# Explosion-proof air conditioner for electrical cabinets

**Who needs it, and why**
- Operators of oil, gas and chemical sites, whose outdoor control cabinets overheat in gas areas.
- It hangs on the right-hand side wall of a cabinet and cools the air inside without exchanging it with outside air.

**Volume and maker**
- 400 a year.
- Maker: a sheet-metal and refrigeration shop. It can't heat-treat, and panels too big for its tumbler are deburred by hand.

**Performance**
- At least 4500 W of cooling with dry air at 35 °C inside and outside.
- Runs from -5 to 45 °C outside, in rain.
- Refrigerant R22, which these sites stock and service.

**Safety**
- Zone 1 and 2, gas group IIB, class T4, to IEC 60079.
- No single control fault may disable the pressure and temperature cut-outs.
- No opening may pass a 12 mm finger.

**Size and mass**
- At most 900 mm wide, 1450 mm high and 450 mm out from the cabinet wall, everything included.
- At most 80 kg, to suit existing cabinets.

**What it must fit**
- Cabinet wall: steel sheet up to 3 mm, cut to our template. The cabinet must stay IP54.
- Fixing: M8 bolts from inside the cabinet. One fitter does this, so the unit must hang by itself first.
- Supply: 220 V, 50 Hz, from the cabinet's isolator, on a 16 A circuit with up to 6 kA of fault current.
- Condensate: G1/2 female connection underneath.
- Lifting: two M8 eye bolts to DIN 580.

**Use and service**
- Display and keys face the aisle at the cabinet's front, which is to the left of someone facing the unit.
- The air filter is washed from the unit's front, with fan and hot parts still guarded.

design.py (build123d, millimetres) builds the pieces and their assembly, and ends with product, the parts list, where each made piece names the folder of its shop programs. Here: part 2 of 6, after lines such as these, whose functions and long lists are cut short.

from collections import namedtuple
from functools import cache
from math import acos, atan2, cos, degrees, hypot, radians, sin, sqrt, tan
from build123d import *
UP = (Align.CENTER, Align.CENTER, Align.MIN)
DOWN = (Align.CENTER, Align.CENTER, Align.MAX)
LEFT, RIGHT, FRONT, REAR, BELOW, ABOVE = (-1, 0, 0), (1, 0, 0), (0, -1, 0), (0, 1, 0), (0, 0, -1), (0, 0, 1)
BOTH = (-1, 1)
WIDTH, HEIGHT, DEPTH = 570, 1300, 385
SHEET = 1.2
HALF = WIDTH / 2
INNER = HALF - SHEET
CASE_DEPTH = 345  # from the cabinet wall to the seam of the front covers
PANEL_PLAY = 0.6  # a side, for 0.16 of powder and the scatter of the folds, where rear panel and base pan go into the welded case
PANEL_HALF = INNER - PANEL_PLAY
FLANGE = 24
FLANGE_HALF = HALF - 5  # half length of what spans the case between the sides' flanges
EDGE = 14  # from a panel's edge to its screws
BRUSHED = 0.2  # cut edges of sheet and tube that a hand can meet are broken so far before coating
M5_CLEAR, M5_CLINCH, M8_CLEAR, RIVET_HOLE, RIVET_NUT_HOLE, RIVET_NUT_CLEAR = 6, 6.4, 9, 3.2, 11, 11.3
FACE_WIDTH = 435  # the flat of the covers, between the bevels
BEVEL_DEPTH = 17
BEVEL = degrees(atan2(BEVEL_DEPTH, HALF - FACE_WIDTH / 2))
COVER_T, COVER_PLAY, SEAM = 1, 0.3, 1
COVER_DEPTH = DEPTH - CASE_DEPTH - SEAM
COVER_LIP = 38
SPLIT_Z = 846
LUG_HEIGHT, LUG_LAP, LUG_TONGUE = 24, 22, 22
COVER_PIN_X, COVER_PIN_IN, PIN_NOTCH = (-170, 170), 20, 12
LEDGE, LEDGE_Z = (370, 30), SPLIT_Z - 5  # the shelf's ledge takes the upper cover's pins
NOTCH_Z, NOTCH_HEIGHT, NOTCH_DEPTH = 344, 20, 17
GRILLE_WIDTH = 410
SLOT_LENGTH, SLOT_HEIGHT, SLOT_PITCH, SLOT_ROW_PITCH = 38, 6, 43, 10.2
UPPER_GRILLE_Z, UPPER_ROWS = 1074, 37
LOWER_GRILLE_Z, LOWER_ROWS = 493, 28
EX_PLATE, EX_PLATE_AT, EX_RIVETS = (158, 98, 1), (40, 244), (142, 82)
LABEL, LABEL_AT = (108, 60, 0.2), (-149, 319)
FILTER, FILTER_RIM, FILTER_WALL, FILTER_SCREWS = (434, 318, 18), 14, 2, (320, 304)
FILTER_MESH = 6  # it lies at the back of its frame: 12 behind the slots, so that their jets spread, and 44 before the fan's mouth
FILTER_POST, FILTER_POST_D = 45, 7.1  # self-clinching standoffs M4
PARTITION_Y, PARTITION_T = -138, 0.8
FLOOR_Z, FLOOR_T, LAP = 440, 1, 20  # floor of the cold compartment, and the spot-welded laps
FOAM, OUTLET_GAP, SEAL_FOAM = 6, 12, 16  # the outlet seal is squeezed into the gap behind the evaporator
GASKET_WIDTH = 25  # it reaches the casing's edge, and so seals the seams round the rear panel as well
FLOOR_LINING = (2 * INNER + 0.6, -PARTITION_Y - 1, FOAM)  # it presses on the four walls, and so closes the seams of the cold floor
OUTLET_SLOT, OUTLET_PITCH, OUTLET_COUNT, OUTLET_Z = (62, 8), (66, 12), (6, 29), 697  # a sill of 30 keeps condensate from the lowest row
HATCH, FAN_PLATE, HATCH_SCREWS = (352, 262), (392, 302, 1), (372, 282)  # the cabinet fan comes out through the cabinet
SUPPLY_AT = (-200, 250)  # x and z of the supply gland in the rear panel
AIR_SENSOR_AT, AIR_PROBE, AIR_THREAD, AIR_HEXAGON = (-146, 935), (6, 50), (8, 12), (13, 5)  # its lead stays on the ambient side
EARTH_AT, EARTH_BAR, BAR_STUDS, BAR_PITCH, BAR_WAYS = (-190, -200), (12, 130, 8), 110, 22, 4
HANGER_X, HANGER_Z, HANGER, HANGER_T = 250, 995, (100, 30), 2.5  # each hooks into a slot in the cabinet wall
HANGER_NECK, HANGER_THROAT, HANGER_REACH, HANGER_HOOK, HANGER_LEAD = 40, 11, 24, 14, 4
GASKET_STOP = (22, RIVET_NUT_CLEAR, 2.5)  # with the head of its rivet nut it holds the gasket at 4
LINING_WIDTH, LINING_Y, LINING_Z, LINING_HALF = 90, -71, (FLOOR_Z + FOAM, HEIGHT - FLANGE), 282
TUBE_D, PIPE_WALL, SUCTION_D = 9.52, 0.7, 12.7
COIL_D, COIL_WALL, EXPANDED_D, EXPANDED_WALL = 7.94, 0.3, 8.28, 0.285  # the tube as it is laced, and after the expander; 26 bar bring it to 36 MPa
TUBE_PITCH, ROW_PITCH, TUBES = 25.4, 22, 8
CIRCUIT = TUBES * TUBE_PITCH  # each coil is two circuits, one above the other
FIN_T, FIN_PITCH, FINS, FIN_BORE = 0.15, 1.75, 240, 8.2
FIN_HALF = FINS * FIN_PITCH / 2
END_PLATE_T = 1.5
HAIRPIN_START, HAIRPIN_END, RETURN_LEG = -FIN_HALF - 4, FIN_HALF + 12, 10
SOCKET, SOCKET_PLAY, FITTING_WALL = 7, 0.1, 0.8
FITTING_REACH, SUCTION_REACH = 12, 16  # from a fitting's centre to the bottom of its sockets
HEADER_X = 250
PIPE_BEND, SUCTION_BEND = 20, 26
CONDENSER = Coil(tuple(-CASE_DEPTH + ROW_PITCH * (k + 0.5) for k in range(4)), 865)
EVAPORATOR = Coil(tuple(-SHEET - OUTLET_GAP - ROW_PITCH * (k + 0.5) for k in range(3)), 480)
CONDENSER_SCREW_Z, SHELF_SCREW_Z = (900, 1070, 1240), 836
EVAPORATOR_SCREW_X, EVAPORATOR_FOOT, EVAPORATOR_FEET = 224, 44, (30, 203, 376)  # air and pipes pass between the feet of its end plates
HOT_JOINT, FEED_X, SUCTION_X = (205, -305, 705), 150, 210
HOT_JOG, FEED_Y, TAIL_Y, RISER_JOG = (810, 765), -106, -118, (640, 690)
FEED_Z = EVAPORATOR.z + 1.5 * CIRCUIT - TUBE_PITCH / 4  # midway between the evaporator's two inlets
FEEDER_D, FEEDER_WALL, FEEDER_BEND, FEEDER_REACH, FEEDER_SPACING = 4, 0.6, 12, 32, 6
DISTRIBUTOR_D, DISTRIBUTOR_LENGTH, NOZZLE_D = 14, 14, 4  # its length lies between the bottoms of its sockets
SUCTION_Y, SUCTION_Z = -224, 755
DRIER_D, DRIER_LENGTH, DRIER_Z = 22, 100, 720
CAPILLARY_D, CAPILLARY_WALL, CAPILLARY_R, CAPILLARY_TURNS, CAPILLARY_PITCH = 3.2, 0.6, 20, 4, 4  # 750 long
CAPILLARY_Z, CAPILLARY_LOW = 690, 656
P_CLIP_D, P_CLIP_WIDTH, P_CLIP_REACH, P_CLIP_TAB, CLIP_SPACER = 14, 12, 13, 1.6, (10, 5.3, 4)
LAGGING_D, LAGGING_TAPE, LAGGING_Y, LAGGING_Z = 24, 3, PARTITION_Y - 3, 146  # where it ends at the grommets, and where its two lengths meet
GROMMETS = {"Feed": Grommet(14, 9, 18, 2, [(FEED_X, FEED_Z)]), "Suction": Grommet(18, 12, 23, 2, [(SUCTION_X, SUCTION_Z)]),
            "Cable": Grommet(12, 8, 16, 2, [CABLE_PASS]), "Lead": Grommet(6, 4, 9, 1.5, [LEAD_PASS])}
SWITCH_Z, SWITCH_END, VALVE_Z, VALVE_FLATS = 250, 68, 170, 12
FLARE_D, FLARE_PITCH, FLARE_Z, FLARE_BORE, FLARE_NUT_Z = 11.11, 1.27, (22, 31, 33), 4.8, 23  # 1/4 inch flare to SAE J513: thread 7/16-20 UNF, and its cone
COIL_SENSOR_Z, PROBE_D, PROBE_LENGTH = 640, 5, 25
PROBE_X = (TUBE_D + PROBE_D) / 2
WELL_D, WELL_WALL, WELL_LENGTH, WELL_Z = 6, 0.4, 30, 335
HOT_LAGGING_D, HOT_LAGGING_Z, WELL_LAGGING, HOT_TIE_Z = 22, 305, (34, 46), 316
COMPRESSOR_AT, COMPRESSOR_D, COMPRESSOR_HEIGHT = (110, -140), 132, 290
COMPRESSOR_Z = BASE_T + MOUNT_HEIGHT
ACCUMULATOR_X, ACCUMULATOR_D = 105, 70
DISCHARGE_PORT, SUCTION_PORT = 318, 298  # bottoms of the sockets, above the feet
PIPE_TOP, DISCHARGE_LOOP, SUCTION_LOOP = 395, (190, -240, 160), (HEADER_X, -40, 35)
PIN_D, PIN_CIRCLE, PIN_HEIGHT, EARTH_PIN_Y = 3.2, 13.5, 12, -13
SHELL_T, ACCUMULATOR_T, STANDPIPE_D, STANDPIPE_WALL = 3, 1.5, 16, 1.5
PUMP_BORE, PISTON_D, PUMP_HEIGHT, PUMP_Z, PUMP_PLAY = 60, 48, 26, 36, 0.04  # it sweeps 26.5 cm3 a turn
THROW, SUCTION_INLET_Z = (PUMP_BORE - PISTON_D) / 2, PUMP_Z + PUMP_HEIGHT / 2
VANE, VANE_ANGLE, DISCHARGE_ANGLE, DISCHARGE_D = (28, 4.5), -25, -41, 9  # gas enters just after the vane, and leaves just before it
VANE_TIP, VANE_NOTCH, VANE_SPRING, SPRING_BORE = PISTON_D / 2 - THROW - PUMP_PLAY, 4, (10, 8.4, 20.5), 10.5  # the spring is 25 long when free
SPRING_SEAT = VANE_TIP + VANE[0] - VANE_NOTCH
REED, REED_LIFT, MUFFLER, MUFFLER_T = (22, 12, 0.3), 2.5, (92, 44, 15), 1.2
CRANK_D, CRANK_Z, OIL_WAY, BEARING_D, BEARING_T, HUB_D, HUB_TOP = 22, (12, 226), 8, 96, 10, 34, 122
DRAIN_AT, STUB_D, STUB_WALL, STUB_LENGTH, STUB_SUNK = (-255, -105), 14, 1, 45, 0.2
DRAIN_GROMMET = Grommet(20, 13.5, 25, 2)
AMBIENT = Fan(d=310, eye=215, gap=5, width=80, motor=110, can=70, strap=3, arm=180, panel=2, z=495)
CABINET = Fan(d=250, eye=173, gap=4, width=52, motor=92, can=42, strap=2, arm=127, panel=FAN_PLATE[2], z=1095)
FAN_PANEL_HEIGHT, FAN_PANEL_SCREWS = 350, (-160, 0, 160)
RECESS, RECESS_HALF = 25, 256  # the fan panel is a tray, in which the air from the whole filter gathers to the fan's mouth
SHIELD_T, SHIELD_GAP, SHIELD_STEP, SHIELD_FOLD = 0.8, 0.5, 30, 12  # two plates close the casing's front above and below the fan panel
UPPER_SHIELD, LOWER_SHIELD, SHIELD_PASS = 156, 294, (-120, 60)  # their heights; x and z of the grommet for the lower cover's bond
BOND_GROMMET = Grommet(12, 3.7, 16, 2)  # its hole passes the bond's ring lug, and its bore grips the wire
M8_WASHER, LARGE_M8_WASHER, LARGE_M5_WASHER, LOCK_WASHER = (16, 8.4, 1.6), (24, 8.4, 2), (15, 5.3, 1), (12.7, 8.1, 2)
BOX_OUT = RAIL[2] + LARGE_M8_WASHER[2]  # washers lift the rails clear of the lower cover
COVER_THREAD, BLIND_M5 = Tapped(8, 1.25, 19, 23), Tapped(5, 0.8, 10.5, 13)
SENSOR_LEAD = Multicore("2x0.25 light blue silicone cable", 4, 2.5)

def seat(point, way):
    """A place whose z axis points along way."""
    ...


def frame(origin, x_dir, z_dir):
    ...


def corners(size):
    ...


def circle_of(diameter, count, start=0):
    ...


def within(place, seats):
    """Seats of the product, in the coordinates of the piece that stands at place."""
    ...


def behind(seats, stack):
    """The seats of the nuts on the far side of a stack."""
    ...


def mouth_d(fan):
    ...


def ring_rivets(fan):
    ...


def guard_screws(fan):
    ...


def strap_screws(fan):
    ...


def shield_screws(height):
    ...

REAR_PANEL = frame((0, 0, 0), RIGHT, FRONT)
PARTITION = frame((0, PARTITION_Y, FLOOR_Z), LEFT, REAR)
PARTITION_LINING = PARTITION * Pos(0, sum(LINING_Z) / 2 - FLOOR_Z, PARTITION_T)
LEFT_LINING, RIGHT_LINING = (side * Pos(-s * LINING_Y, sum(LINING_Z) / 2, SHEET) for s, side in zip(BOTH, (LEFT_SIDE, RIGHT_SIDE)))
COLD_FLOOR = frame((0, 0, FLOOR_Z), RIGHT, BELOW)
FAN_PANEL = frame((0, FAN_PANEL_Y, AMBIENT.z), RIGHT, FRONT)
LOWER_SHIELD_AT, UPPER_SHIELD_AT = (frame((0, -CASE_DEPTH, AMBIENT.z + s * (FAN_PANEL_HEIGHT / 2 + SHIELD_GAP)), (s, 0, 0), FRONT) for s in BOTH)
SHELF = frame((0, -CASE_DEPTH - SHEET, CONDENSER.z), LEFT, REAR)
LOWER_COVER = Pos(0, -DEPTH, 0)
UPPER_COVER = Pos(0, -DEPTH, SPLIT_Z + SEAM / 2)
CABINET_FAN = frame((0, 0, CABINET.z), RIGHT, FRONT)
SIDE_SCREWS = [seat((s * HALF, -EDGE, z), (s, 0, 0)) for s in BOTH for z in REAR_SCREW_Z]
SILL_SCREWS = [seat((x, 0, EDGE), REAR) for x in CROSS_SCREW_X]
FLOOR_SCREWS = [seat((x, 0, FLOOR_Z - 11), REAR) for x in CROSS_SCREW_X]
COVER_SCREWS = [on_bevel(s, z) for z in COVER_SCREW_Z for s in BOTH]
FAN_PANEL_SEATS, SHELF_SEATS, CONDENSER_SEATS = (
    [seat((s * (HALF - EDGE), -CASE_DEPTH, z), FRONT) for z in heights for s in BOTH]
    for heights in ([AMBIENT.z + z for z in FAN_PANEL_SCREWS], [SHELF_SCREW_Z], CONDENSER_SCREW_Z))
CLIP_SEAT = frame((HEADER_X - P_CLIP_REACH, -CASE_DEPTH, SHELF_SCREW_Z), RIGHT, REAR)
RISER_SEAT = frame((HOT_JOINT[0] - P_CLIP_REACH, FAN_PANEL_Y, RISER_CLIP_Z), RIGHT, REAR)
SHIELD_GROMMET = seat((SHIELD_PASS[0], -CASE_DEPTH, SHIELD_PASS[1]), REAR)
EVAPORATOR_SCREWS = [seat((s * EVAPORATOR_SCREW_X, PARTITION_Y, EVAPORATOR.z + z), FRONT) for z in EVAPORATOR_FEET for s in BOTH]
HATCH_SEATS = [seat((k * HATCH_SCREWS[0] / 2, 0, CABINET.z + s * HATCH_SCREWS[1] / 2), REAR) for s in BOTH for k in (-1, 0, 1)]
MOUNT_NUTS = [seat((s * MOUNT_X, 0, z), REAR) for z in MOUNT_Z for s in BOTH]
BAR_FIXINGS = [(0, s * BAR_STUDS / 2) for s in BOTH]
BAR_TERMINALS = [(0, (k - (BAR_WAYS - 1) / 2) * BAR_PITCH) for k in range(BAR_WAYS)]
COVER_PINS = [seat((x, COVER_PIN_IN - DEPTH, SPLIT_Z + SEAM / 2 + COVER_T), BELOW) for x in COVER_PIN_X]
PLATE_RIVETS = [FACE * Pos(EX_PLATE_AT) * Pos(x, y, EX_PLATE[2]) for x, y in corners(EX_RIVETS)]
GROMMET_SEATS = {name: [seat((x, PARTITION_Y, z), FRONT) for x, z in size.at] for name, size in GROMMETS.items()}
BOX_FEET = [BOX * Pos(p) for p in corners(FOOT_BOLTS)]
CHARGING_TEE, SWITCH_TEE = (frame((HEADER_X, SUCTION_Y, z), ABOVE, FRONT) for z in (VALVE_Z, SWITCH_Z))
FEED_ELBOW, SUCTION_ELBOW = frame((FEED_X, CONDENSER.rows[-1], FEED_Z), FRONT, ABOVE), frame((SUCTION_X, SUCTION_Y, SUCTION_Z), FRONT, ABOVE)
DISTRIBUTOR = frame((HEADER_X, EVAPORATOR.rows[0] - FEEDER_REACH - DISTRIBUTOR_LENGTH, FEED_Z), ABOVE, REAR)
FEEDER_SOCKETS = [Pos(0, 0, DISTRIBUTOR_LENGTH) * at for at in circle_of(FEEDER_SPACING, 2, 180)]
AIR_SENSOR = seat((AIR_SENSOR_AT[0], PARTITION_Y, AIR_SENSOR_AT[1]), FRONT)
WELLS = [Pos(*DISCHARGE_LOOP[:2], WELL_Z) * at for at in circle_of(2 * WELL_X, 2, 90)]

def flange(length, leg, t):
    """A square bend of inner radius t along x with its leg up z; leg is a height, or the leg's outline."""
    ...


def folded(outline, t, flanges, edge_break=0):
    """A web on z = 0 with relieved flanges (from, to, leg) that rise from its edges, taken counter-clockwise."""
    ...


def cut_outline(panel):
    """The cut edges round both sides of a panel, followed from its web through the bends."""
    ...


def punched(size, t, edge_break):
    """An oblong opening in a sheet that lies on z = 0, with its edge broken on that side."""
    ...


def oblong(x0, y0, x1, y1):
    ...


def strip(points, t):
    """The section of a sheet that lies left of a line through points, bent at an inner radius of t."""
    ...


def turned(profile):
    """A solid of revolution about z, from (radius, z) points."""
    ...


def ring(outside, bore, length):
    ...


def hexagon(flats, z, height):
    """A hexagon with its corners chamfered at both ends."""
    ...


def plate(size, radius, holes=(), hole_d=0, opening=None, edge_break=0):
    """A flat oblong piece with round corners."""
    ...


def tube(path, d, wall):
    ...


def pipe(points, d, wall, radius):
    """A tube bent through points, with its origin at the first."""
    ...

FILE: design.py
def make_hanger():
    """Hooks edgewise over the cabinet wall and carries the unit until its bolts are in; its two hooks make it fit either side"""
    neck, half = HANGER_NECK / 2, HANGER[0] / 2
    tip = neck + HANGER_HOOK
    right = [(neck, 2 * HANGER_T), (neck, HANGER_THROAT), (tip - HANGER_LEAD, HANGER_THROAT), (tip, HANGER_THROAT + HANGER_LEAD),
             (tip, HANGER_REACH - HANGER_LEAD), (tip - HANGER_LEAD, HANGER_REACH)]
    return folded(oblong(-half, 0, half, HANGER[1]), HANGER_T, [((-neck, 0), (neck, 0), right + [(-x, y) for x, y in right[::-1]])])


def make_gasket_stop():
    return ring(*GASKET_STOP)


def make_earth_bar():
    """All bonds of the casing meet here, each under a screw of its own"""
    with BuildPart() as bar:
        Box(*EARTH_BAR, align=UP)
        with Locations(*BAR_FIXINGS):
            Hole(M5_CLEAR / 2)
        with Locations(*BAR_TERMINALS):
            Hole(BLIND_M5.d / 2)  # M5
    return bar.part


def make_rear_panel(edge_break=BRUSHED):
    """Lies against the cabinet wall: the cabinet fan's hatch above, the air's return below; the play at its flanges is caulked at the cold floor"""
    top = HEIGHT - SHEET - PANEL_PLAY
    with BuildPart() as panel:
        add(folded(oblong(-PANEL_HALF, 0, PANEL_HALF, top), SHEET, [
            ((PANEL_HALF, 4), (PANEL_HALF, top - LAP), FLANGE),
            ((FLANGE_HALF - 5, top), (5 - FLANGE_HALF, top), LAP),
            ((-PANEL_HALF, top - LAP), (-PANEL_HALF, 4), FLANGE)], edge_break))
        with Locations(SUPPLY_AT):
            Cylinder(20.3 / 2, 10, mode=Mode.SUBTRACT)  # gland hole M20
        for seats, d in ((SIDE_SCREWS + HATCH_SEATS, M5_CLINCH), (SILL_SCREWS + FLOOR_SCREWS, M5_CLEAR), (MOUNT_NUTS, RIVET_NUT_HOLE)):
            with Locations(*within(REAR_PANEL, seats)):
                Cylinder(d / 2, 10, mode=Mode.SUBTRACT)
        with Locations((0, CABINET.z)):
            add(punched(HATCH, SHEET, edge_break), mode=Mode.SUBTRACT)
        with Locations((0, OUTLET_Z)), GridLocations(*OUTLET_PITCH, *OUTLET_COUNT):
            add(punched(OUTLET_SLOT, SHEET, edge_break), mode=Mode.SUBTRACT)
    return panel.part


def make_fan_plate(edge_break=BRUSHED):
    """Carries the cabinet fan; with it taken out, the evaporator and its pan can be washed down"""
    with BuildPart() as lid:
        with Locations((0, 0, -CABINET.panel)):
            add(plate(FAN_PLATE, 5, [(0, 0)], mouth_d(CABINET)))
        if edge_break:
            chamfer(cut_outline(lid.part), edge_break)
        for seats, d in ((within(CABINET_FAN, HATCH_SEATS) + strap_screws(CABINET), M5_CLEAR), (guard_screws(CABINET), M5_CLINCH), (ring_rivets(CABINET), RIVET_HOLE)):
            with Locations(*seats):
                Cylinder(d / 2, 10, mode=Mode.SUBTRACT)
    return lid.part


def make_partition():
    """The wall between the two air loops; its corners clear the laps of top and floor, and are caulked like its seams"""
    top, step = HEIGHT - SHEET - FLOOR_Z, INNER - 2 * SHEET
    right = [(INNER, -LAP), (INNER, top - LAP), (step, top - LAP), (step, top)]
    with BuildPart() as wall:
        add(folded(right + [(-x, y) for x, y in right[::-1]], PARTITION_T, [
            ((INNER, 2), (INNER, top - LAP - 4), LAP),
            ((FLANGE_HALF - 5, top), (5 - FLANGE_HALF, top), LAP),
            ((-INNER, top - LAP - 4), (-INNER, 2), LAP)]))
        for seats, d in ((EVAPORATOR_SCREWS, M5_CLEAR), ([AIR_SENSOR], M8_CLEAR), *[(GROMMET_SEATS[name], size.hole) for name, size in GROMMETS.items()]):
            with Locations(*within(PARTITION, seats)):
                Cylinder(d / 2, 10, mode=Mode.SUBTRACT)
    return wall.part


def make_cold_floor():
    """Steps the partition back to the rear panel and carries the drain pan"""
    far, step, half = -PARTITION_Y - PARTITION_T, PANEL_HALF - 2 * SHEET - PANEL_PLAY, FLANGE_HALF - 5
    right = [(step, SHEET), (step, FLANGE + 1), (INNER, FLANGE + 1), (INNER, far)]
    with BuildPart() as floor:
        add(folded(right + [(-x, y) for x, y in right[::-1]], FLOOR_T, [
            ((-half, SHEET), (half, SHEET), LAP),
            ((INNER, FLANGE + 6), (INNER, far - 6), LAP),
            ((half, far), (-half, far), LAP),
            ((-INNER, far - 6), (-INNER, FLANGE + 6), LAP)]))
        with Locations(*within(COLD_FLOOR, FLOOR_SCREWS)):
            Cylinder(M5_CLINCH / 2, 10, mode=Mode.SUBTRACT)
        with Locations(*within(COLD_FLOOR, [Pos(*DRAIN_AT, FLOOR_Z)])):
            Cylinder(DRAIN_GROMMET.hole / 2, 10, mode=Mode.SUBTRACT)
    return floor.part


def grille_slots(rows):
    """x, z and length of each slot about the grille's middle; each row ends in a short slot, left and right in turn."""
    count = GRILLE_WIDTH // SLOT_PITCH
    short = GRILLE_WIDTH - count * SLOT_PITCH
    row = [((SLOT_LENGTH - GRILLE_WIDTH) / 2 + k * SLOT_PITCH, SLOT_LENGTH) for k in range(count)] + [((GRILLE_WIDTH - short) / 2, short)]
    return [(x * (-1) ** r, ((rows - 1) / 2 - r) * SLOT_ROW_PITCH, length) for r in range(rows) for x, length in row]


def cover_lip():
    """Outline of the flanges that close a cover's ends, inside its bevels."""
    root, wide = FACE_WIDTH / 2 - 3, HALF - COVER_T - 0.2
    shoulder = COVER_T + 0.5 + (wide - FACE_WIDTH / 2) * tan(radians(BEVEL))
    right = [(root, 2 * COVER_T), (root, 3 * COVER_T), (wide, shoulder), (wide, COVER_LIP)]
    return right + [(-x, y) for x, y in right[::-1]]


def front_cover(place, height, grille_z, rows, edge_break):
    wide, root = HALF + COVER_PLAY, 2 * cover_lip()[0][0]
    right = [(FACE_WIDTH / 2, 0), (wide, (wide - FACE_WIDTH / 2) * tan(radians(BEVEL))), (wide, COVER_DEPTH)]
    slots = grille_slots(rows)
    with BuildPart() as cover:
        extrude(strip([(-x, y) for x, y in right[::-1]] + right, COVER_T), height, dir=ABOVE)
        with Locations(frame((0, 0, 0), LEFT, REAR), frame((0, 0, height), RIGHT, REAR)):
            Box(root + 2 * COVER_T, 6 * COVER_T, 2 * COVER_T, mode=Mode.SUBTRACT)
            add(flange(root, cover_lip(), COVER_T))
        if edge_break:
            chamfer(cut_outline(cover.part), edge_break)
        for length in sorted({slot[2] for slot in slots}):
            with Locations(*[(x, 0, grille_z - place.position.Z + z) for x, z, size in slots if size == length]):
                add(punched((length, SLOT_HEIGHT), COVER_T, edge_break), rotation=(-90, 0, 0), mode=Mode.SUBTRACT)
        with Locations(*within(place, COVER_SCREWS)):
            Cylinder(M5_CLEAR / 2, 8, mode=Mode.SUBTRACT)
    return cover.part


def make_upper_cover(edge_break=BRUSHED):
    with BuildPart() as cover:
        add(front_cover(UPPER_COVER, HEIGHT - SPLIT_Z - SEAM / 2, UPPER_GRILLE_Z, UPPER_ROWS, edge_break))
        with Locations(*within(UPPER_COVER, COVER_PINS)):
            Cylinder(2.5, 8, mode=Mode.SUBTRACT)  # pressed-in locating studs
    return cover.part


def make_lower_cover(edge_break=BRUSHED):
    with BuildPart() as cover:
        add(front_cover(LOWER_COVER, SPLIT_Z - SEAM / 2, LOWER_GRILLE_Z, LOWER_ROWS, edge_break))
        with Locations(*[(x, COVER_PIN_IN - PIN_NOTCH / 2, SPLIT_Z) for x in COVER_PIN_X]):  # it comes off past the pins, for the filter
            Box(PIN_NOTCH, COVER_LIP, 10, align=(Align.CENTER, Align.MIN, Align.CENTER), mode=Mode.SUBTRACT)
        with Locations(*within(LOWER_COVER, PLATE_RIVETS)):
            Cylinder(RIVET_HOLE / 2, 10, mode=Mode.SUBTRACT)
        with Locations((-HALF, COVER_DEPTH, NOTCH_Z)):
            Box(6, 2 * NOTCH_DEPTH, NOTCH_HEIGHT, mode=Mode.SUBTRACT)  # way in for a supply from outside the cabinet
    return cover.part


def make_notch_plug():
    """Grooved on three sides; it slides into the cover's cable notch."""
    with BuildPart() as plug:
        Box(COVER_T + 2, NOTCH_DEPTH + SEAM + 2, NOTCH_HEIGHT + 3, align=(Align.CENTER, Align.MAX, Align.CENTER))
        Box(COVER_T, 4 * NOTCH_DEPTH, 2 * NOTCH_HEIGHT, mode=Mode.SUBTRACT)
        Box(COVER_T, NOTCH_DEPTH + SEAM, NOTCH_HEIGHT, align=(Align.CENTER, Align.MAX, Align.CENTER))
    return plug.part


def make_fan_panel():
    """A tray that carries the ambient fan; aluminium, so that a rub of the wheel strikes no spark"""
    t, high = AMBIENT.panel, FAN_PANEL_HEIGHT / 2
    root, wide, rim = RECESS_HALF - 5 * t, RECESS_HALF - t - 0.5, RECESS + 4 * t
    side, end = [(RECESS_HALF, 0), (RECESS_HALF, RECESS), (FLANGE_HALF, RECESS)], [(root, 2 * t), (root, 3 * t), (wide, 4 * t), (wide, rim)]
    with BuildPart() as panel:
        extrude(Plane.XZ * strip([(-x, z) for x, z in side[::-1]] + side, t), high, both=True)
        with Locations(frame((0, -high, 0), RIGHT, ABOVE), frame((0, high, 0), LEFT, ABOVE)):
            Box(2 * (root + t), 6 * t, 2 * t, mode=Mode.SUBTRACT)
            add(flange(2 * root, end + [(-x, z) for x, z in end[::-1]], t))
        Cylinder(mouth_d(AMBIENT) / 2, 10, mode=Mode.SUBTRACT)
        with Locations(*within(FAN_PANEL, [*FAN_PANEL_SEATS, RISER_SEAT]), *strap_screws(AMBIENT)):
            Cylinder(M5_CLEAR / 2, 10, mode=Mode.SUBTRACT)
        with Locations(*corners(FILTER_SCREWS)):
            Cylinder(FILTER_POST_D / 2, 10, mode=Mode.SUBTRACT)
        with Locations(*ring_rivets(AMBIENT)):
            Cylinder(RIVET_HOLE / 2, 10, mode=Mode.SUBTRACT)
        with Locations(*guard_screws(AMBIENT)):
            Cylinder(M5_CLINCH / 2, 10, mode=Mode.SUBTRACT)
    return panel.part


def shield(height):
    """Keeps hands from the wheel and the hot pipes while the lower cover is off; its lip closes the suction room, and its corners clear the cover lugs."""
    reach, wide, step = DEPTH - CASE_DEPTH - COVER_T - 1, FLANGE_HALF, height - SHIELD_STEP
    lip = [(wide, 2 * SHIELD_T), (wide, reach - BEVEL_DEPTH), (FACE_WIDTH / 2, reach)]
    right = [(wide, 0), (wide, step), (RECESS_HALF, step), (RECESS_HALF, height)]
    with BuildPart() as panel:
        add(folded(right + [(-x, y) for x, y in right[::-1]], SHIELD_T, [
            ((-wide, 0), (wide, 0), lip + [(-x, z) for x, z in lip[::-1]]),
            ((RECESS_HALF, height), (-RECESS_HALF, height), SHIELD_FOLD)]))
        with Locations(*shield_screws(height)):
            Cylinder(M5_CLEAR / 2, 10, mode=Mode.SUBTRACT)
    return panel.part


def make_upper_guard_plate():
    """Between fan panel and shelf"""
    return shield(UPPER_SHIELD)


def make_lower_guard_plate():
    """Between fan panel and base pan"""
    with BuildPart() as panel:
        add(shield(LOWER_SHIELD))
        with Locations(*within(LOWER_SHIELD_AT, [SHIELD_GROMMET])):
            Cylinder(BOND_GROMMET.hole / 2, 10, mode=Mode.SUBTRACT)
    return panel.part


def make_condenser_shelf():
    """Ties the sides together, bears the condenser and locates the upper cover"""
    half, low = FIN_HALF + 10, SHELF_SCREW_Z - 9 - CONDENSER.z
    with BuildPart() as shelf:
        add(folded(oblong(-FLANGE_HALF, low, FLANGE_HALF, 0), SHEET, [((half, 0), (-half, 0), len(CONDENSER.rows) * ROW_PITCH)]))
        with Locations(frame((0, LEDGE_Z - CONDENSER.z, SHEET), LEFT, BELOW)):
            with Locations((0, 3 * SHEET)):
                Box(LEDGE[0] + 2 * SHEET, LAP, 4 * SHEET, align=(Align.CENTER, Align.MAX, Align.CENTER), mode=Mode.SUBTRACT)
            add(flange(*LEDGE, SHEET))
        with Locations(*within(SHELF, [*SHELF_SEATS, CLIP_SEAT, *COVER_PINS])):
            Cylinder(M5_CLEAR / 2, 20, mode=Mode.SUBTRACT)
    return shelf.part


def make_evaporator_baffle():
    """Spot-welded to the rear panel; it roofs the fins, so that the air passes all three rows"""
    reach = OUTLET_GAP + len(EVAPORATOR.rows) * ROW_PITCH
    with BuildPart() as baffle:
        extrude(Plane.YZ * strip([(0, reach), (0, 0), (LAP, 0)], PARTITION_T), FIN_HALF + END_PLATE_T, both=True)
    return baffle.part


def make_air_filter():
    """Washable aluminium mesh in a frame; the mesh is drawn as strips"""
    clear = FILTER[0] - 2 * FILTER_RIM, FILTER[1] - 2 * FILTER_RIM
    with BuildPart() as pad:
        add(plate(FILTER, 3, corners(FILTER_SCREWS), 4.5, clear))
        with Locations((0, 0, FILTER_WALL)), Locations(*corners(FILTER_SCREWS)):
            Cylinder(5, FILTER[2], align=UP, mode=Mode.SUBTRACT)
        with Locations((0, 0, 1)), GridLocations(6, 0, 67, 1):
            Box(1, clear[1] + 2, FILTER_MESH, align=UP)
    return pad.part


def make_ex_plate(edge_break=BRUSHED):
    return plate(EX_PLATE, 3, corners(EX_RIVETS), RIVET_HOLE, edge_break=edge_break)


def make_warning_label():
    return plate(LABEL, 2)


def make_gasket_upright():
    return plate((GASKET_WIDTH, HEIGHT, FOAM), 0.5)


def make_gasket_bar():
    return plate((WIDTH - 2 * GASKET_WIDTH, GASKET_WIDTH, FOAM), 0.5)


def make_outlet_seal():
    """Between the evaporator's face and the rear panel"""
    return plate((2 * FIN_HALF + 10, 2 * CIRCUIT, SEAL_FOAM), 2, opening=(2 * FIN_HALF - 20, 2 * CIRCUIT - 30))

def make_partition_lining():
    """Keeps the partition from sweating"""
    with BuildPart() as lining:
        add(plate((2 * LINING_HALF, LINING_Z[1] - LINING_Z[0], FOAM), 2))
        with Locations(*[(s * (FIN_HALF + FLANGE / 2), EVAPORATOR.z + z - sum(LINING_Z) / 2) for z in EVAPORATOR_FEET for s in BOTH]):
            add(plate((FLANGE + 4, EVAPORATOR_FOOT + 4, FOAM), 2), mode=Mode.SUBTRACT)  # for the evaporator's feet
        for name, size in GROMMETS.items():
            with Locations(*within(PARTITION_LINING, GROMMET_SEATS[name])):
                Cylinder(max(size.outside / 2, FOAM), 4 * FOAM, mode=Mode.SUBTRACT)
        with Locations(*within(PARTITION_LINING, [AIR_SENSOR])):
            Cylinder(AIR_HEXAGON[0] - 2, 4 * FOAM, mode=Mode.SUBTRACT)
    return lining.part


def make_side_lining():
    return plate((LINING_WIDTH, LINING_Z[1] - LINING_Z[0], FOAM), 2)


def make_box_side_lining():
    """One of the box's nuts stands in it"""
    with BuildPart() as lining:
        add(make_side_lining())
        with Locations(*within(LEFT_LINING, behind(BOX_FEET, BOX_OUT))):
            Cylinder(LARGE_M8_WASHER[0] / 2 + 2, 4 * FOAM, mode=Mode.SUBTRACT)
    return lining.part


def make_top_lining():
    return plate((2 * FLANGE_HALF, LINING_WIDTH, FOAM), 2)


def make_floor_lining():
    """Lies on the cold floor, keeps it from sweating, and parts the two air loops at its corners"""
    return plate(FLOOR_LINING, 2, [(DRAIN_AT[0], DRAIN_AT[1] - PARTITION_Y / 2)], DRAIN_GROMMET.outside)


# ---------------------------------------------------------------- Coils
def tube_at(coil, circuit, row, k):
    """y and z of tube k of a row; the rows are staggered by half a pitch."""
    return coil.rows[row], coil.z + circuit * CIRCUIT + TUBE_PITCH * (k + (0.25 if row % 2 else 0.75))


def ports(coil):
    """Row and tube of a circuit's inlet and outlet: the refrigerant runs down the first row, up the second, and so on."""
    last = len(coil.rows) - 1
    return (0, TUBES - 1), (last, TUBES - 1 if last % 2 else 0)


def spanning(x, first, second):
    """The place of a U whose legs lie along x in two tubes, with its +z leg in the second."""
    a, b = Vector(x, *first), Vector(x, *second)
    return frame((a + b) / 2, RIGHT, b - a)


def fin_places(coil):
    return [frame((-FIN_HALF, y, coil.z + (c + 0.5) * CIRCUIT), BELOW if row % 2 else ABOVE, RIGHT)
            for c in (0, 1) for row, y in enumerate(coil.rows)]


def hairpins(coil):
    """Fin block by fin block."""
    return [spanning(HAIRPIN_START, tube_at(coil, c, row, k), tube_at(coil, c, row, k + 1))
            for c in (0, 1) for row in range(len(coil.rows)) for k in range(0, TUBES, 2)]


def stub_places(coil):
    return [seat((HAIRPIN_END - SOCKET, *tube_at(coil, c, *port)), RIGHT) for c in (0, 1) for port in ports(coil)]


def return_places(coil):
    rows = range(len(coil.rows))
    links = [((row, k), (row, k + 1)) for row in rows for k in range(1, TUBES - 1, 2)]
    links += [((row, row % 2 * (TUBES - 1)), (row + 1, row % 2 * (TUBES - 1))) for row in rows[:-1]]
    return [spanning(HAIRPIN_END - SOCKET + RETURN_LEG, tube_at(coil, c, *a), tube_at(coil, c, *b)) for c in (0, 1) for a, b in links]


def header(coil, port, circuit=0):
    """The centre of a header's tee; z points along its riser to the other circuit."""
    return frame((HEADER_X, *tube_at(coil, circuit, *ports(coil)[port])), RIGHT, BELOW if circuit else ABOVE)


def make_fin_block():
    """One row of one circuit: hydrophilic foil fins, whose collars set the pitch and grip the expanded tubes."""
    tubes = [(TUBE_PITCH * (k + 0.75) - CIRCUIT / 2, 0) for k in range(TUBES)]
    with BuildPart() as block:
        with Locations(*[(0, 0, k * FIN_PITCH) for k in range(FINS)]):
            Box(CIRCUIT - 0.4, ROW_PITCH - 0.4, FIN_T, align=UP)
        with Locations(*tubes):
            Cylinder(FIN_BORE / 2 + FIN_T, (FINS - 1) * FIN_PITCH + FIN_T, align=UP)
            Cylinder(FIN_BORE / 2, 2 * FIN_HALF, align=UP, mode=Mode.SUBTRACT)
    return block.part


def u_bend(leg):
    """A U of coil tube about the origin, whose legs end at this x."""
    r = TUBE_PITCH / 2
    with BuildLine() as route:
        Line((leg, 0, -r), (0, 0, -r))
        ThreePointArc((0, 0, -r), (-r if leg > 0 else r, 0, 0), (0, 0, r))
        Line((0, 0, r), (leg, 0, r))
    return tube(route.wire(), COIL_D, COIL_WALL)


def make_hairpin():
    """It is laced through the fins with 0.26 of play; the expander then widens its legs into the collars and bells their ends."""
    plain, wide, socket, end = COIL_D / 2, EXPANDED_D / 2, (COIL_D + SOCKET_PLAY) / 2, HAIRPIN_END - HAIRPIN_START
    floor = end - SOCKET
    outside = [(plain, 1), (wide, 2.5), (wide, floor - 2), (socket + EXPANDED_WALL, floor - 0.5), (socket + EXPANDED_WALL, end)]
    inside = [(socket, end), (socket, floor), (wide - EXPANDED_WALL, floor), (wide - EXPANDED_WALL, 2.5), (plain - COIL_WALL, 1)]
    with BuildPart() as hairpin:
        add(u_bend(1))
        with Locations(*[seat((0, 0, s * TUBE_PITCH / 2), RIGHT) for s in BOTH]):
            add(turned(outside + inside))
    return hairpin.part


def make_return_bend():
    return u_bend(-RETURN_LEG)


def make_header_stub():
    """From a hairpin's bell to its header."""
    return ring(COIL_D, COIL_D - 2 * COIL_WALL, HEADER_X - FITTING_REACH - HAIRPIN_END + SOCKET)


def elbow(side_d, lower_d, reach):
    """A solder elbow with sockets toward -x and -z."""
    d = max(side_d, lower_d)
    with BuildLine() as route:
        FilletPolyline((-reach - SOCKET, 0, 0), (0, 0, 0), (0, 0, -reach - SOCKET), radius=reach - 2)
    with BuildPart() as fitting:
        add(tube(route.wire(), d + 2 * FITTING_WALL, FITTING_WALL + PIPE_WALL))
        for way, size in ((LEFT, side_d), (BELOW, lower_d)):
            with Locations(seat(Vector(way) * reach, way)):
                if size < d:
                    Cylinder(d / 2, SOCKET, align=UP)
                Cylinder((size + SOCKET_PLAY) / 2, SOCKET, align=UP, mode=Mode.SUBTRACT)
    return fitting.part


def tee(lower_d):
    """A solder tee: its run lies along z, its branch toward -x."""
    arms = ((ABOVE, TUBE_D), (BELOW, lower_d), (LEFT, COIL_D))
    with BuildPart() as fitting:
        Cylinder(TUBE_D / 2 + 0.5, 2 * FITTING_REACH)
        with Locations(frame((0, 0, 0), ABOVE, LEFT)):
            Cylinder(COIL_D / 2 + 0.5, FITTING_REACH, align=UP)
        for way, d in arms:
            with Locations(seat(Vector(way) * (FITTING_REACH + SOCKET), way)):
                Cylinder(d / 2 + FITTING_WALL, SOCKET + 2, align=DOWN)
                Cylinder((d + SOCKET_PLAY) / 2, SOCKET, align=DOWN, mode=Mode.SUBTRACT)
        Cylinder(TUBE_D / 2 - COIL_WALL, 2 * FITTING_REACH + 2, mode=Mode.SUBTRACT)
        with Locations(frame((0, 0, 0), ABOVE, LEFT)):
            Cylinder(COIL_D / 2 - COIL_WALL, FITTING_REACH + 1, align=UP, mode=Mode.SUBTRACT)
    return fitting.part


def make_header_riser():
    return ring(TUBE_D, TUBE_D - 2 * PIPE_WALL, CIRCUIT - 2 * FITTING_REACH)


def make_distributor():
    """Its nozzle mixes liquid and flash gas, so that both circuits get the same; the origin is the bottom of its inlet socket."""
    r, inlet, nozzle, end = DISTRIBUTOR_D / 2, (TUBE_D + SOCKET_PLAY) / 2, NOZZLE_D / 2, DISTRIBUTOR_LENGTH + SOCKET
    with BuildPart() as body:
        add(turned([(0, end), (r, end), (r, 4), (inlet + 1, 0), (inlet + 1, -SOCKET), (inlet, -SOCKET), (inlet, 0), (inlet - PIPE_WALL, 0),
                    (nozzle, 2), (nozzle, 4), (r - 2, 9), (r - 2, 11), (0, 11)]))
        with Locations((0, 0, SOCKET)), Locations(*FEEDER_SOCKETS):
            CounterBoreHole(FEEDER_D / 2 - FEEDER_WALL, (FEEDER_D + SOCKET_PLAY) / 2, SOCKET, SOCKET + 4)
    return body.part


def make_feeder():
    """Both are of one length, and each drops about half a bar."""
    return pipe(FEEDER_ROUTE, FEEDER_D, FEEDER_WALL, FEEDER_BEND)


def end_plate_at(coil, side):
    return frame((side * FIN_HALF, coil.rows[0], coil.z), (0, side, 0), (side, 0, 0))


@cache
def end_plate(coil):
    """The right-hand tube sheet of a coil, with the flange that it is screwed on by."""
    far, high = max(coil.rows) + ROW_PITCH / 2 - coil.rows[0], 2 * CIRCUIT
    if coil == CONDENSER:
        near, seats, hole = -CASE_DEPTH - END_PLATE_T - coil.rows[0], CONDENSER_SEATS, M5_CLEAR
        wide, root = FLANGE_HALF - FIN_HALF, 2 * END_PLATE_T  # the top corner clears the cover lug
        leg = [(-CIRCUIT, root), (CIRCUIT, root), (CIRCUIT, wide), (EDGE - CIRCUIT, wide), (EDGE - CIRCUIT, wide - LUG_TONGUE), (-CIRCUIT, wide - LUG_TONGUE)]
        outline, flanges = oblong(near, 0, far, high), [((near, high), (near, 0), leg)]
    else:
        near, seats, hole = PARTITION_Y + PARTITION_T - coil.rows[0], EVAPORATOR_SCREWS, M5_CLINCH
        fins = far - len(coil.rows) * ROW_PITCH
        flanges = [((near, z + EVAPORATOR_FOOT / 2), (near, z - EVAPORATOR_FOOT / 2), FLANGE) for z in EVAPORATOR_FEET[::-1]]
        outline = oblong(fins, 0, far, high) + [p for top, low, _ in flanges for p in ((fins, top[1]), top, low, (fins, low[1]))]
    tubes = [tube_at(coil, c, row, k) for c in (0, 1) for row in range(len(coil.rows)) for k in range(TUBES)]
    with BuildPart() as sheet:
        add(folded(outline, END_PLATE_T, flanges))
        with Locations(*[(y - coil.rows[0], z - coil.z) for y, z in tubes]):
            Cylinder(FIN_BORE / 2, 4, mode=Mode.SUBTRACT)
        with Locations(*within(end_plate_at(coil, 1), seats)):
            Cylinder(hole / 2, 6, mode=Mode.SUBTRACT)
    return sheet.part


def left_end_plate(coil):
    with BuildPart() as sheet:
        add(end_plate(coil))
        mirror(about=Plane.YZ, mode=Mode.REPLACE)
    return sheet.part


def make_condenser_right_plate():
    return end_plate(CONDENSER)


def make_condenser_left_plate():
    return left_end_plate(CONDENSER)


def make_evaporator_right_plate():
    return end_plate(EVAPORATOR)


def make_evaporator_left_plate():
    return left_end_plate(EVAPORATOR)


# ---------------------------------------------------------------- Pipes and compressor
HEADERS = [header(CONDENSER, 0), header(CONDENSER, 1), header(EVAPORATOR, 1, circuit=1)]
HOT_END, LIQUID_END, SUCTION_END = (tuple((at * Pos(0, 0, -FITTING_REACH)).position) for at in HEADERS)
ACCUMULATOR_AT = (COMPRESSOR_AT[0] + ACCUMULATOR_X, COMPRESSOR_AT[1])
DISCHARGE_ROUTE = [(*COMPRESSOR_AT, COMPRESSOR_Z + DISCHARGE_PORT), (*COMPRESSOR_AT, PIPE_TOP), (*DISCHARGE_LOOP[:2], PIPE_TOP),
                   DISCHARGE_LOOP, (*HOT_JOINT[:2], DISCHARGE_LOOP[2]), (*HOT_JOINT[:2], HOT_JOINT[2] - FITTING_REACH)]
HOT_ROUTE = [HOT_END, (*HOT_END[:2], HOT_JOG[0]), (*HOT_JOINT[:2], HOT_JOG[1]), (*HOT_JOINT[:2], HOT_JOINT[2] + FITTING_REACH)]
SUCTION_ROUTE = [(*ACCUMULATOR_AT, COMPRESSOR_Z + SUCTION_PORT), (*ACCUMULATOR_AT, PIPE_TOP), (*SUCTION_LOOP[:2], PIPE_TOP),
                 SUCTION_LOOP, (HEADER_X, SUCTION_Y, SUCTION_LOOP[2]), (HEADER_X, SUCTION_Y, VALVE_Z - FITTING_REACH)]
RISER_ROUTE = [(x, SUCTION_Y, z) for x, z in ((HEADER_X, SWITCH_Z + FITTING_REACH), (HEADER_X, RISER_JOG[0]), (SUCTION_X, RISER_JOG[1]),
                                              (SUCTION_X, SUCTION_Z - SUCTION_REACH))]
LAGGED_ROUTE = [(*ACCUMULATOR_AT, PIPE_TOP - 2 * SUCTION_BEND), *SUCTION_ROUTE[1:-1], (HEADER_X, SUCTION_Y, LAGGING_Z)]
HOT_LAGGED_ROUTE = [(*COMPRESSOR_AT, COMPRESSOR_Z + DISCHARGE_PORT + SOCKET), *DISCHARGE_ROUTE[1:3], (*DISCHARGE_LOOP[:2], HOT_LAGGING_Z)]
FEED_ROUTE = [tuple(DISTRIBUTOR.position), (HEADER_X, FEED_Y, FEED_Z), (FEED_X, FEED_Y, FEED_Z), (FEED_X, LIQUID_END[1] + FITTING_REACH, FEED_Z)]
FEED_MOUTH = (FEED_X, LIQUID_END[1], FEED_Z - FITTING_REACH - SOCKET)
FEEDER_ROUTE = [(0, 0, 0), (0, 0, FEEDER_REACH), ((CIRCUIT - FEEDER_SPACING) / 2 - FITTING_REACH, 0, FEEDER_REACH)]
TAIL_ROUTE = [SUCTION_END, (*SUCTION_END[:2], SUCTION_Z), (SUCTION_X, TAIL_Y, SUCTION_Z), (SUCTION_X, SUCTION_Y + SUCTION_REACH, SUCTION_Z)]
TERMINAL_PINS = [*circle_of(PIN_CIRCLE, 3, 90), Pos(0, EARTH_PIN_Y)]  # C, R, S and earth
DRIER = Pos(*LIQUID_END[:2], DRIER_Z)
CAPILLARY_LEAD = DRIER_Z + SOCKET - CAPILLARY_Z
CAPILLARY_LEGS = (CAPILLARY_Z - CAPILLARY_LOW, HEADER_X - CAPILLARY_TURNS * CAPILLARY_PITCH - FEED_X, FEED_Z - FITTING_REACH - CAPILLARY_LOW)  # down, across and up


def make_discharge_pipe():
    """Its loop takes up the compressor's shaking."""
    return pipe(DISCHARGE_ROUTE, TUBE_D, PIPE_WALL, PIPE_BEND)


def make_hot_gas_tail():
    """Brazed to the condenser on the bench; it brings the closing joint out into the open."""
    return pipe(HOT_ROUTE, TUBE_D, PIPE_WALL, PIPE_BEND)


def p_clip(d, outside=P_CLIP_D, width=P_CLIP_WIDTH, reach=P_CLIP_REACH, hole=CLIP_SPACER[1]):
    """Grips a pipe or cable that runs along y; the origin is under its screw hole."""
    with BuildPart() as clip:
        with BuildSketch(Plane.XZ):
            Polygon(*oblong(-width / 2, 0, reach, P_CLIP_TAB), align=None)
            with Locations((reach, outside / 2)):
                Circle(outside / 2)
                Circle(d / 2, mode=Mode.SUBTRACT)
        extrude(amount=width / 2, both=True)
        Hole(hole / 2)
    return clip.part


def make_suction_pipe():
    """Its loop is long enough to ring below the compressor's speed."""
    return pipe(SUCTION_ROUTE, SUCTION_D, PIPE_WALL, SUCTION_BEND)


def make_suction_nipple():
    return ring(SUCTION_D, SUCTION_D - 2 * PIPE_WALL, SWITCH_Z - VALVE_Z - 2 * FITTING_REACH)


def make_suction_riser():
    return pipe(RISER_ROUTE, SUCTION_D, PIPE_WALL, SUCTION_BEND)


def make_feed_tail():
    return pipe(FEED_ROUTE, TUBE_D, PIPE_WALL, PIPE_BEND)


def make_suction_tail():
    return pipe(TAIL_ROUTE, SUCTION_D, PIPE_WALL, SUCTION_BEND)


def make_liquid_pipe():
    return ring(TUBE_D, TUBE_D - 2 * PIPE_WALL, LIQUID_END[2] - DRIER_Z - DRIER_LENGTH + SOCKET)


def make_capillary():
    """From the drier down through a coil, across, and up into the feed elbow."""
    down, across, up = CAPILLARY_LEGS
    low, axis = -CAPILLARY_LEAD - down, frame((0, -CAPILLARY_R, -CAPILLARY_LEAD), REAR, LEFT)
    turn = Helix(CAPILLARY_PITCH, CAPILLARY_PITCH, CAPILLARY_R)
    turns = [axis * Pos(0, 0, k * CAPILLARY_PITCH) * turn for k in range(CAPILLARY_TURNS)]
    out = turns[-1] @ 1
    with BuildLine() as route:
        Line((0, 0, 0), turns[0] @ 0)
        add(turns)
        FilletPolyline(out, (out.X, 0, low), (out.X - across, 0, low), (out.X - across, 0, low + up), radius=CAPILLARY_R)
    return tube(route.wire(), CAPILLARY_D, CAPILLARY_WALL)


def elbow_lagging(at, riser, d, outside, reach):
    """Up through the points of a riser, over its elbow and back to the partition."""
    (x, y, z), leg = at.position, reach + SOCKET + 1
    with BuildPart() as lagging:
        add(pipe([*riser, (x, y, z), (x, LAGGING_Y, z)], outside, (outside - d - SOCKET_PLAY) / 2, [SUCTION_BEND] * len(riser[1:]) + [reach - 2]))
        with Locations(Vector(x, y, z - leg) - riser[0]):
            add(pipe([(0, 0, 0), (0, 0, leg), (0, leg, leg)], d + 2 * FITTING_WALL + SOCKET_PLAY, 2, reach - 2), mode=Mode.SUBTRACT)
    return lagging.part


def make_suction_lagging():
    with BuildPart() as lagging:
        add(elbow_lagging(SUCTION_ELBOW, [LAGGED_ROUTE[-1], *RISER_ROUTE[1:-1]], SUCTION_D, LAGGING_D, SUCTION_REACH))
        with Locations(*within(Pos(LAGGED_ROUTE[-1]), [CHARGING_TEE, SWITCH_TEE])):
            Cylinder(VALVE_FLATS / 2 - 1, LAGGING_D, align=UP, mode=Mode.SUBTRACT)
            Cylinder((SUCTION_D + SOCKET_PLAY) / 2 + FITTING_WALL, 2 * (FITTING_REACH + SOCKET + 1), rotation=(0, 90, 0), mode=Mode.SUBTRACT)
    return lagging.part


def make_loop_lagging():
    """Over the suction pipe's loop, from above the accumulator to below the charging valve."""
    return pipe(LAGGED_ROUTE, LAGGING_D, (LAGGING_D - SUCTION_D - SOCKET_PLAY) / 2, SUCTION_BEND)


def make_feed_lagging():
    """Tape, wound over the feed elbow and its tail once they are brazed."""
    return elbow_lagging(FEED_ELBOW, [FEED_MOUTH], TUBE_D, TUBE_D + 2 * LAGGING_TAPE, FITTING_REACH)


def make_sensor_well():
    return ring(WELL_D, WELL_D - 2 * WELL_WALL, WELL_LENGTH)


def make_discharge_lagging():
    """From the compressor to below the wells; the probes' leads leave it along the pipe."""
    origin, (d, length) = Pos(HOT_LAGGED_ROUTE[0]), WELL_LAGGING
    with BuildPart() as lagging:
        add(pipe(HOT_LAGGED_ROUTE, HOT_LAGGING_D, (HOT_LAGGING_D - TUBE_D - SOCKET_PLAY) / 2, PIPE_BEND))
        with Locations(*within(origin, [Pos(*DISCHARGE_LOOP[:2], WELL_Z + (WELL_LENGTH - length) / 2)])):
            add(ring(d, HOT_LAGGING_D - 2, length))
        with Locations(*within(origin, WELLS)):
            Cylinder((WELL_D + SOCKET_PLAY) / 2, WELL_LENGTH, align=UP, mode=Mode.SUBTRACT)
            Cylinder(SENSOR_LEAD.d / 2, WELL_Z - HOT_LAGGING_Z, align=DOWN, mode=Mode.SUBTRACT)
    return lagging.part


def make_filter_drier():
    r, low, high, top = DRIER_D / 2, (CAPILLARY_D + SOCKET_PLAY) / 2, (TUBE_D + SOCKET_PLAY) / 2, DRIER_LENGTH
    outside = [(low + 1, 0), (low + 1, 9), (r, 20), (r, top - 18), (high + 1, top - 9), (high + 1, top)]
    inside = [(high, top), (high, top - SOCKET), (high - 0.7, top - SOCKET), (high - 0.7, top - 9), (r - 1, top - 18.5), (r - 1, 20.5),
              (low - 0.6, 9), (low - 0.6, SOCKET), (low, SOCKET), (low, 0)]
    return turned(outside + inside)


def flare():
    """Radius and z along the thread and the 45 degree cone of an access valve."""
    root, cone, tip = FLARE_Z
    return [(FLARE_D / 2, root), (FLARE_D / 2, cone), (FLARE_D / 2 - tip + cone, tip)]


def access_tee(d):
    """A solder tee with its run along x and a 1/4 inch flare valve along z; the valve's core is left out"""
    with BuildPart() as fitting:
        Cylinder(d / 2 + FITTING_WALL, 2 * (FITTING_REACH + SOCKET), rotation=(0, 90, 0))
        add(turned([(0, 0), (4.5, 0), (4.5, FLARE_Z[0]), *flare(), (0, FLARE_Z[-1])]))
        add(hexagon(VALVE_FLATS, FLARE_Z[0] - 6, 6))
        with Locations(*[seat(Vector(way) * FITTING_REACH, way) for way in (LEFT, RIGHT)]):
            Cylinder((d + SOCKET_PLAY) / 2, SOCKET, align=UP, mode=Mode.SUBTRACT)
        Cylinder(d / 2 - PIPE_WALL, 2 * FITTING_REACH, rotation=(0, 90, 0), mode=Mode.SUBTRACT)
        Cylinder(FLARE_BORE / 2, FLARE_Z[-1], align=UP, mode=Mode.SUBTRACT)
    return fitting.part


def make_valve_cap():
    """A blind flare nut; the origin is that of its tee."""
    with BuildPart() as cap:
        add(hexagon(14, FLARE_NUT_Z, 14))
        add(turned([(0, FLARE_Z[0]), *flare(), (0, FLARE_Z[-1] + 1)]), mode=Mode.SUBTRACT)
    return cap.part


def make_pressure_switch():
    """A potted switch on a flare nut; the origin is that of its tee."""
    with BuildPart() as switch:
        add(make_valve_cap())
        add(turned([(0, 37), (6, 37), (11, 39), (11, 49), (9, 50), (9, SWITCH_END), (0, SWITCH_END)]))
    return switch.part


def make_tube_sensor():
    return turned([(0, 0), (PROBE_D / 2, 0), (PROBE_D / 2, PROBE_LENGTH - 1), (PROBE_D / 2 - 1, PROBE_LENGTH), (0, PROBE_LENGTH)])


def make_air_sensor():
    """It reaches through the partition, and its tip stands in the cabinet's air on its way to the evaporator."""
    (d, length), (major, threaded), (flats, high) = AIR_PROBE, AIR_THREAD, AIR_HEXAGON
    with BuildPart() as sensor:
        add(turned([*shank(d, length)[:3], (d / 2, -threaded - 1), (major / 2, -threaded), (major / 2, 0), (0, 0)]))
        add(hexagon(flats, 0, high))
    return sensor.part


def make_sensor_clip():
    """Springs over a 3/8 inch tube along z and presses the probe against it."""
    with BuildPart() as clip:
        with BuildSketch():
            for grow, mode in ((0.4, Mode.ADD), (-0.03, Mode.SUBTRACT)):
                Circle(TUBE_D / 2 + grow, mode=mode)
                with Locations((PROBE_X / 2, 0)):
                    SlotCenterToCenter(PROBE_X, PROBE_D + 2 * grow, mode=mode)
            with Locations((-TUBE_D / 2, 0)):
                Rectangle(TUBE_D, 8, mode=Mode.SUBTRACT)
        extrude(amount=15)
    return clip.part


def accumulator():
    """Holds back liquid: a perforated baffle shields the mouth of the standpipe, which leads down to the pump."""
    a = ACCUMULATOR_D / 2
    with BuildPart() as vessel:
        for t, mode in ((0, Mode.ADD), (ACCUMULATOR_T, Mode.SUBTRACT)):
            add(turned([(0, 88 + t), (10, 88 + t), (a - 8, 96 + t), (a - t, 110), (a - t, 255), (a - 8, 269 - t), (10, 277 - t), (0, 277 - t)]), mode=mode)
        with BuildSketch(Plane.XY.offset(245)):
            Circle(a - 1)
            with PolarLocations(a - 11, 6):
                Circle(4, mode=Mode.SUBTRACT)
        extrude(amount=1)
        with Locations((0, 0, 196)):
            add(ring(ACCUMULATOR_D + 2, ACCUMULATOR_D - 1, 18))  # strap
        route = [(0, 0, 230), (0, 0, SUCTION_INLET_Z), (COMPRESSOR_D / 2 - ACCUMULATOR_X - SHELL_T, 0, SUCTION_INLET_Z)]
        with Locations(route[0]):
            add(pipe(route, STANDPIPE_D, STANDPIPE_WALL, 22))
    return vessel.part


def reed_valve():
    """The reed lies shut over its port at the origin; one rivet holds it and the stop that it opens against."""
    length, width, t = REED
    root, tip = -length, width / 2 - 1
    with BuildPart() as valve:
        with BuildSketch(), Locations((0, root / 2)):
            SlotCenterToCenter(length, width, 90)
        extrude(amount=t)
        extrude(Plane.YZ * strip([(root - 3, t), (root + 5, t), (tip, t + REED_LIFT)], 2), width / 2 - 2, both=True)
        with Locations((0, root, t)):
            Cylinder(2.5, 3.5, align=UP)
    return valve.part


def muffler():
    """A cup over the valve; the gas leaves it round the bearing's hub."""
    (outside, mouth, height), t = MUFFLER, MUFFLER_T
    with BuildPart() as cup:
        revolve(Plane.XZ * strip([(outside / 2, 0), (outside / 2, height), (mouth / 2, height)], t), Axis.Z)
    return cup.part


def compressor_pump():
    """The cylinder between its two bearings; oil runs back to the sump through its rim."""
    low, high, hub, rim = PUMP_Z, PUMP_Z + PUMP_HEIGHT, HUB_D / 2, COMPRESSOR_D / 2 - 1
    with BuildPart() as pump:
        add(turned([(0, CRANK_Z[0]), (hub, CRANK_Z[0]), (hub, low - BEARING_T), (BEARING_D / 2, low - BEARING_T), (BEARING_D / 2, low), (rim, low), (rim, high),
                    (BEARING_D / 2, high), (BEARING_D / 2, high + BEARING_T), (hub + 3, high + BEARING_T), (hub, HUB_TOP), (0, HUB_TOP)]))
        Hole(CRANK_D / 2 + PUMP_PLAY)
        with BuildSketch(Plane.XY.offset(low)):
            Circle(PUMP_BORE / 2)
            Rectangle(PUMP_BORE / 2 + VANE[0] + 2, VANE[1] + 2 * PUMP_PLAY, VANE_ANGLE, (Align.MIN, Align.CENTER))
            with PolarLocations((BEARING_D / 2 + rim) / 2 - 1, 6, 30, 330):
                Circle(6)
        extrude(amount=PUMP_HEIGHT, mode=Mode.SUBTRACT)
        with Locations(Rot(0, 0, VANE_ANGLE) * seat((SPRING_SEAT + VANE_SPRING[2], 0, SUCTION_INLET_Z), RIGHT)):
            Cylinder(SPRING_BORE / 2, VANE_SPRING[2] + 2, align=DOWN, mode=Mode.SUBTRACT)
        with Locations(Rot(0, 0, DISCHARGE_ANGLE) * Pos(PUMP_BORE / 2 - 2, 0, high + BEARING_T)):
            Cylinder(DISCHARGE_D / 2, BEARING_T, align=DOWN, mode=Mode.SUBTRACT)
            add(reed_valve())
        with Locations((0, 0, high + BEARING_T)):
            add(muffler())
    return pump.part
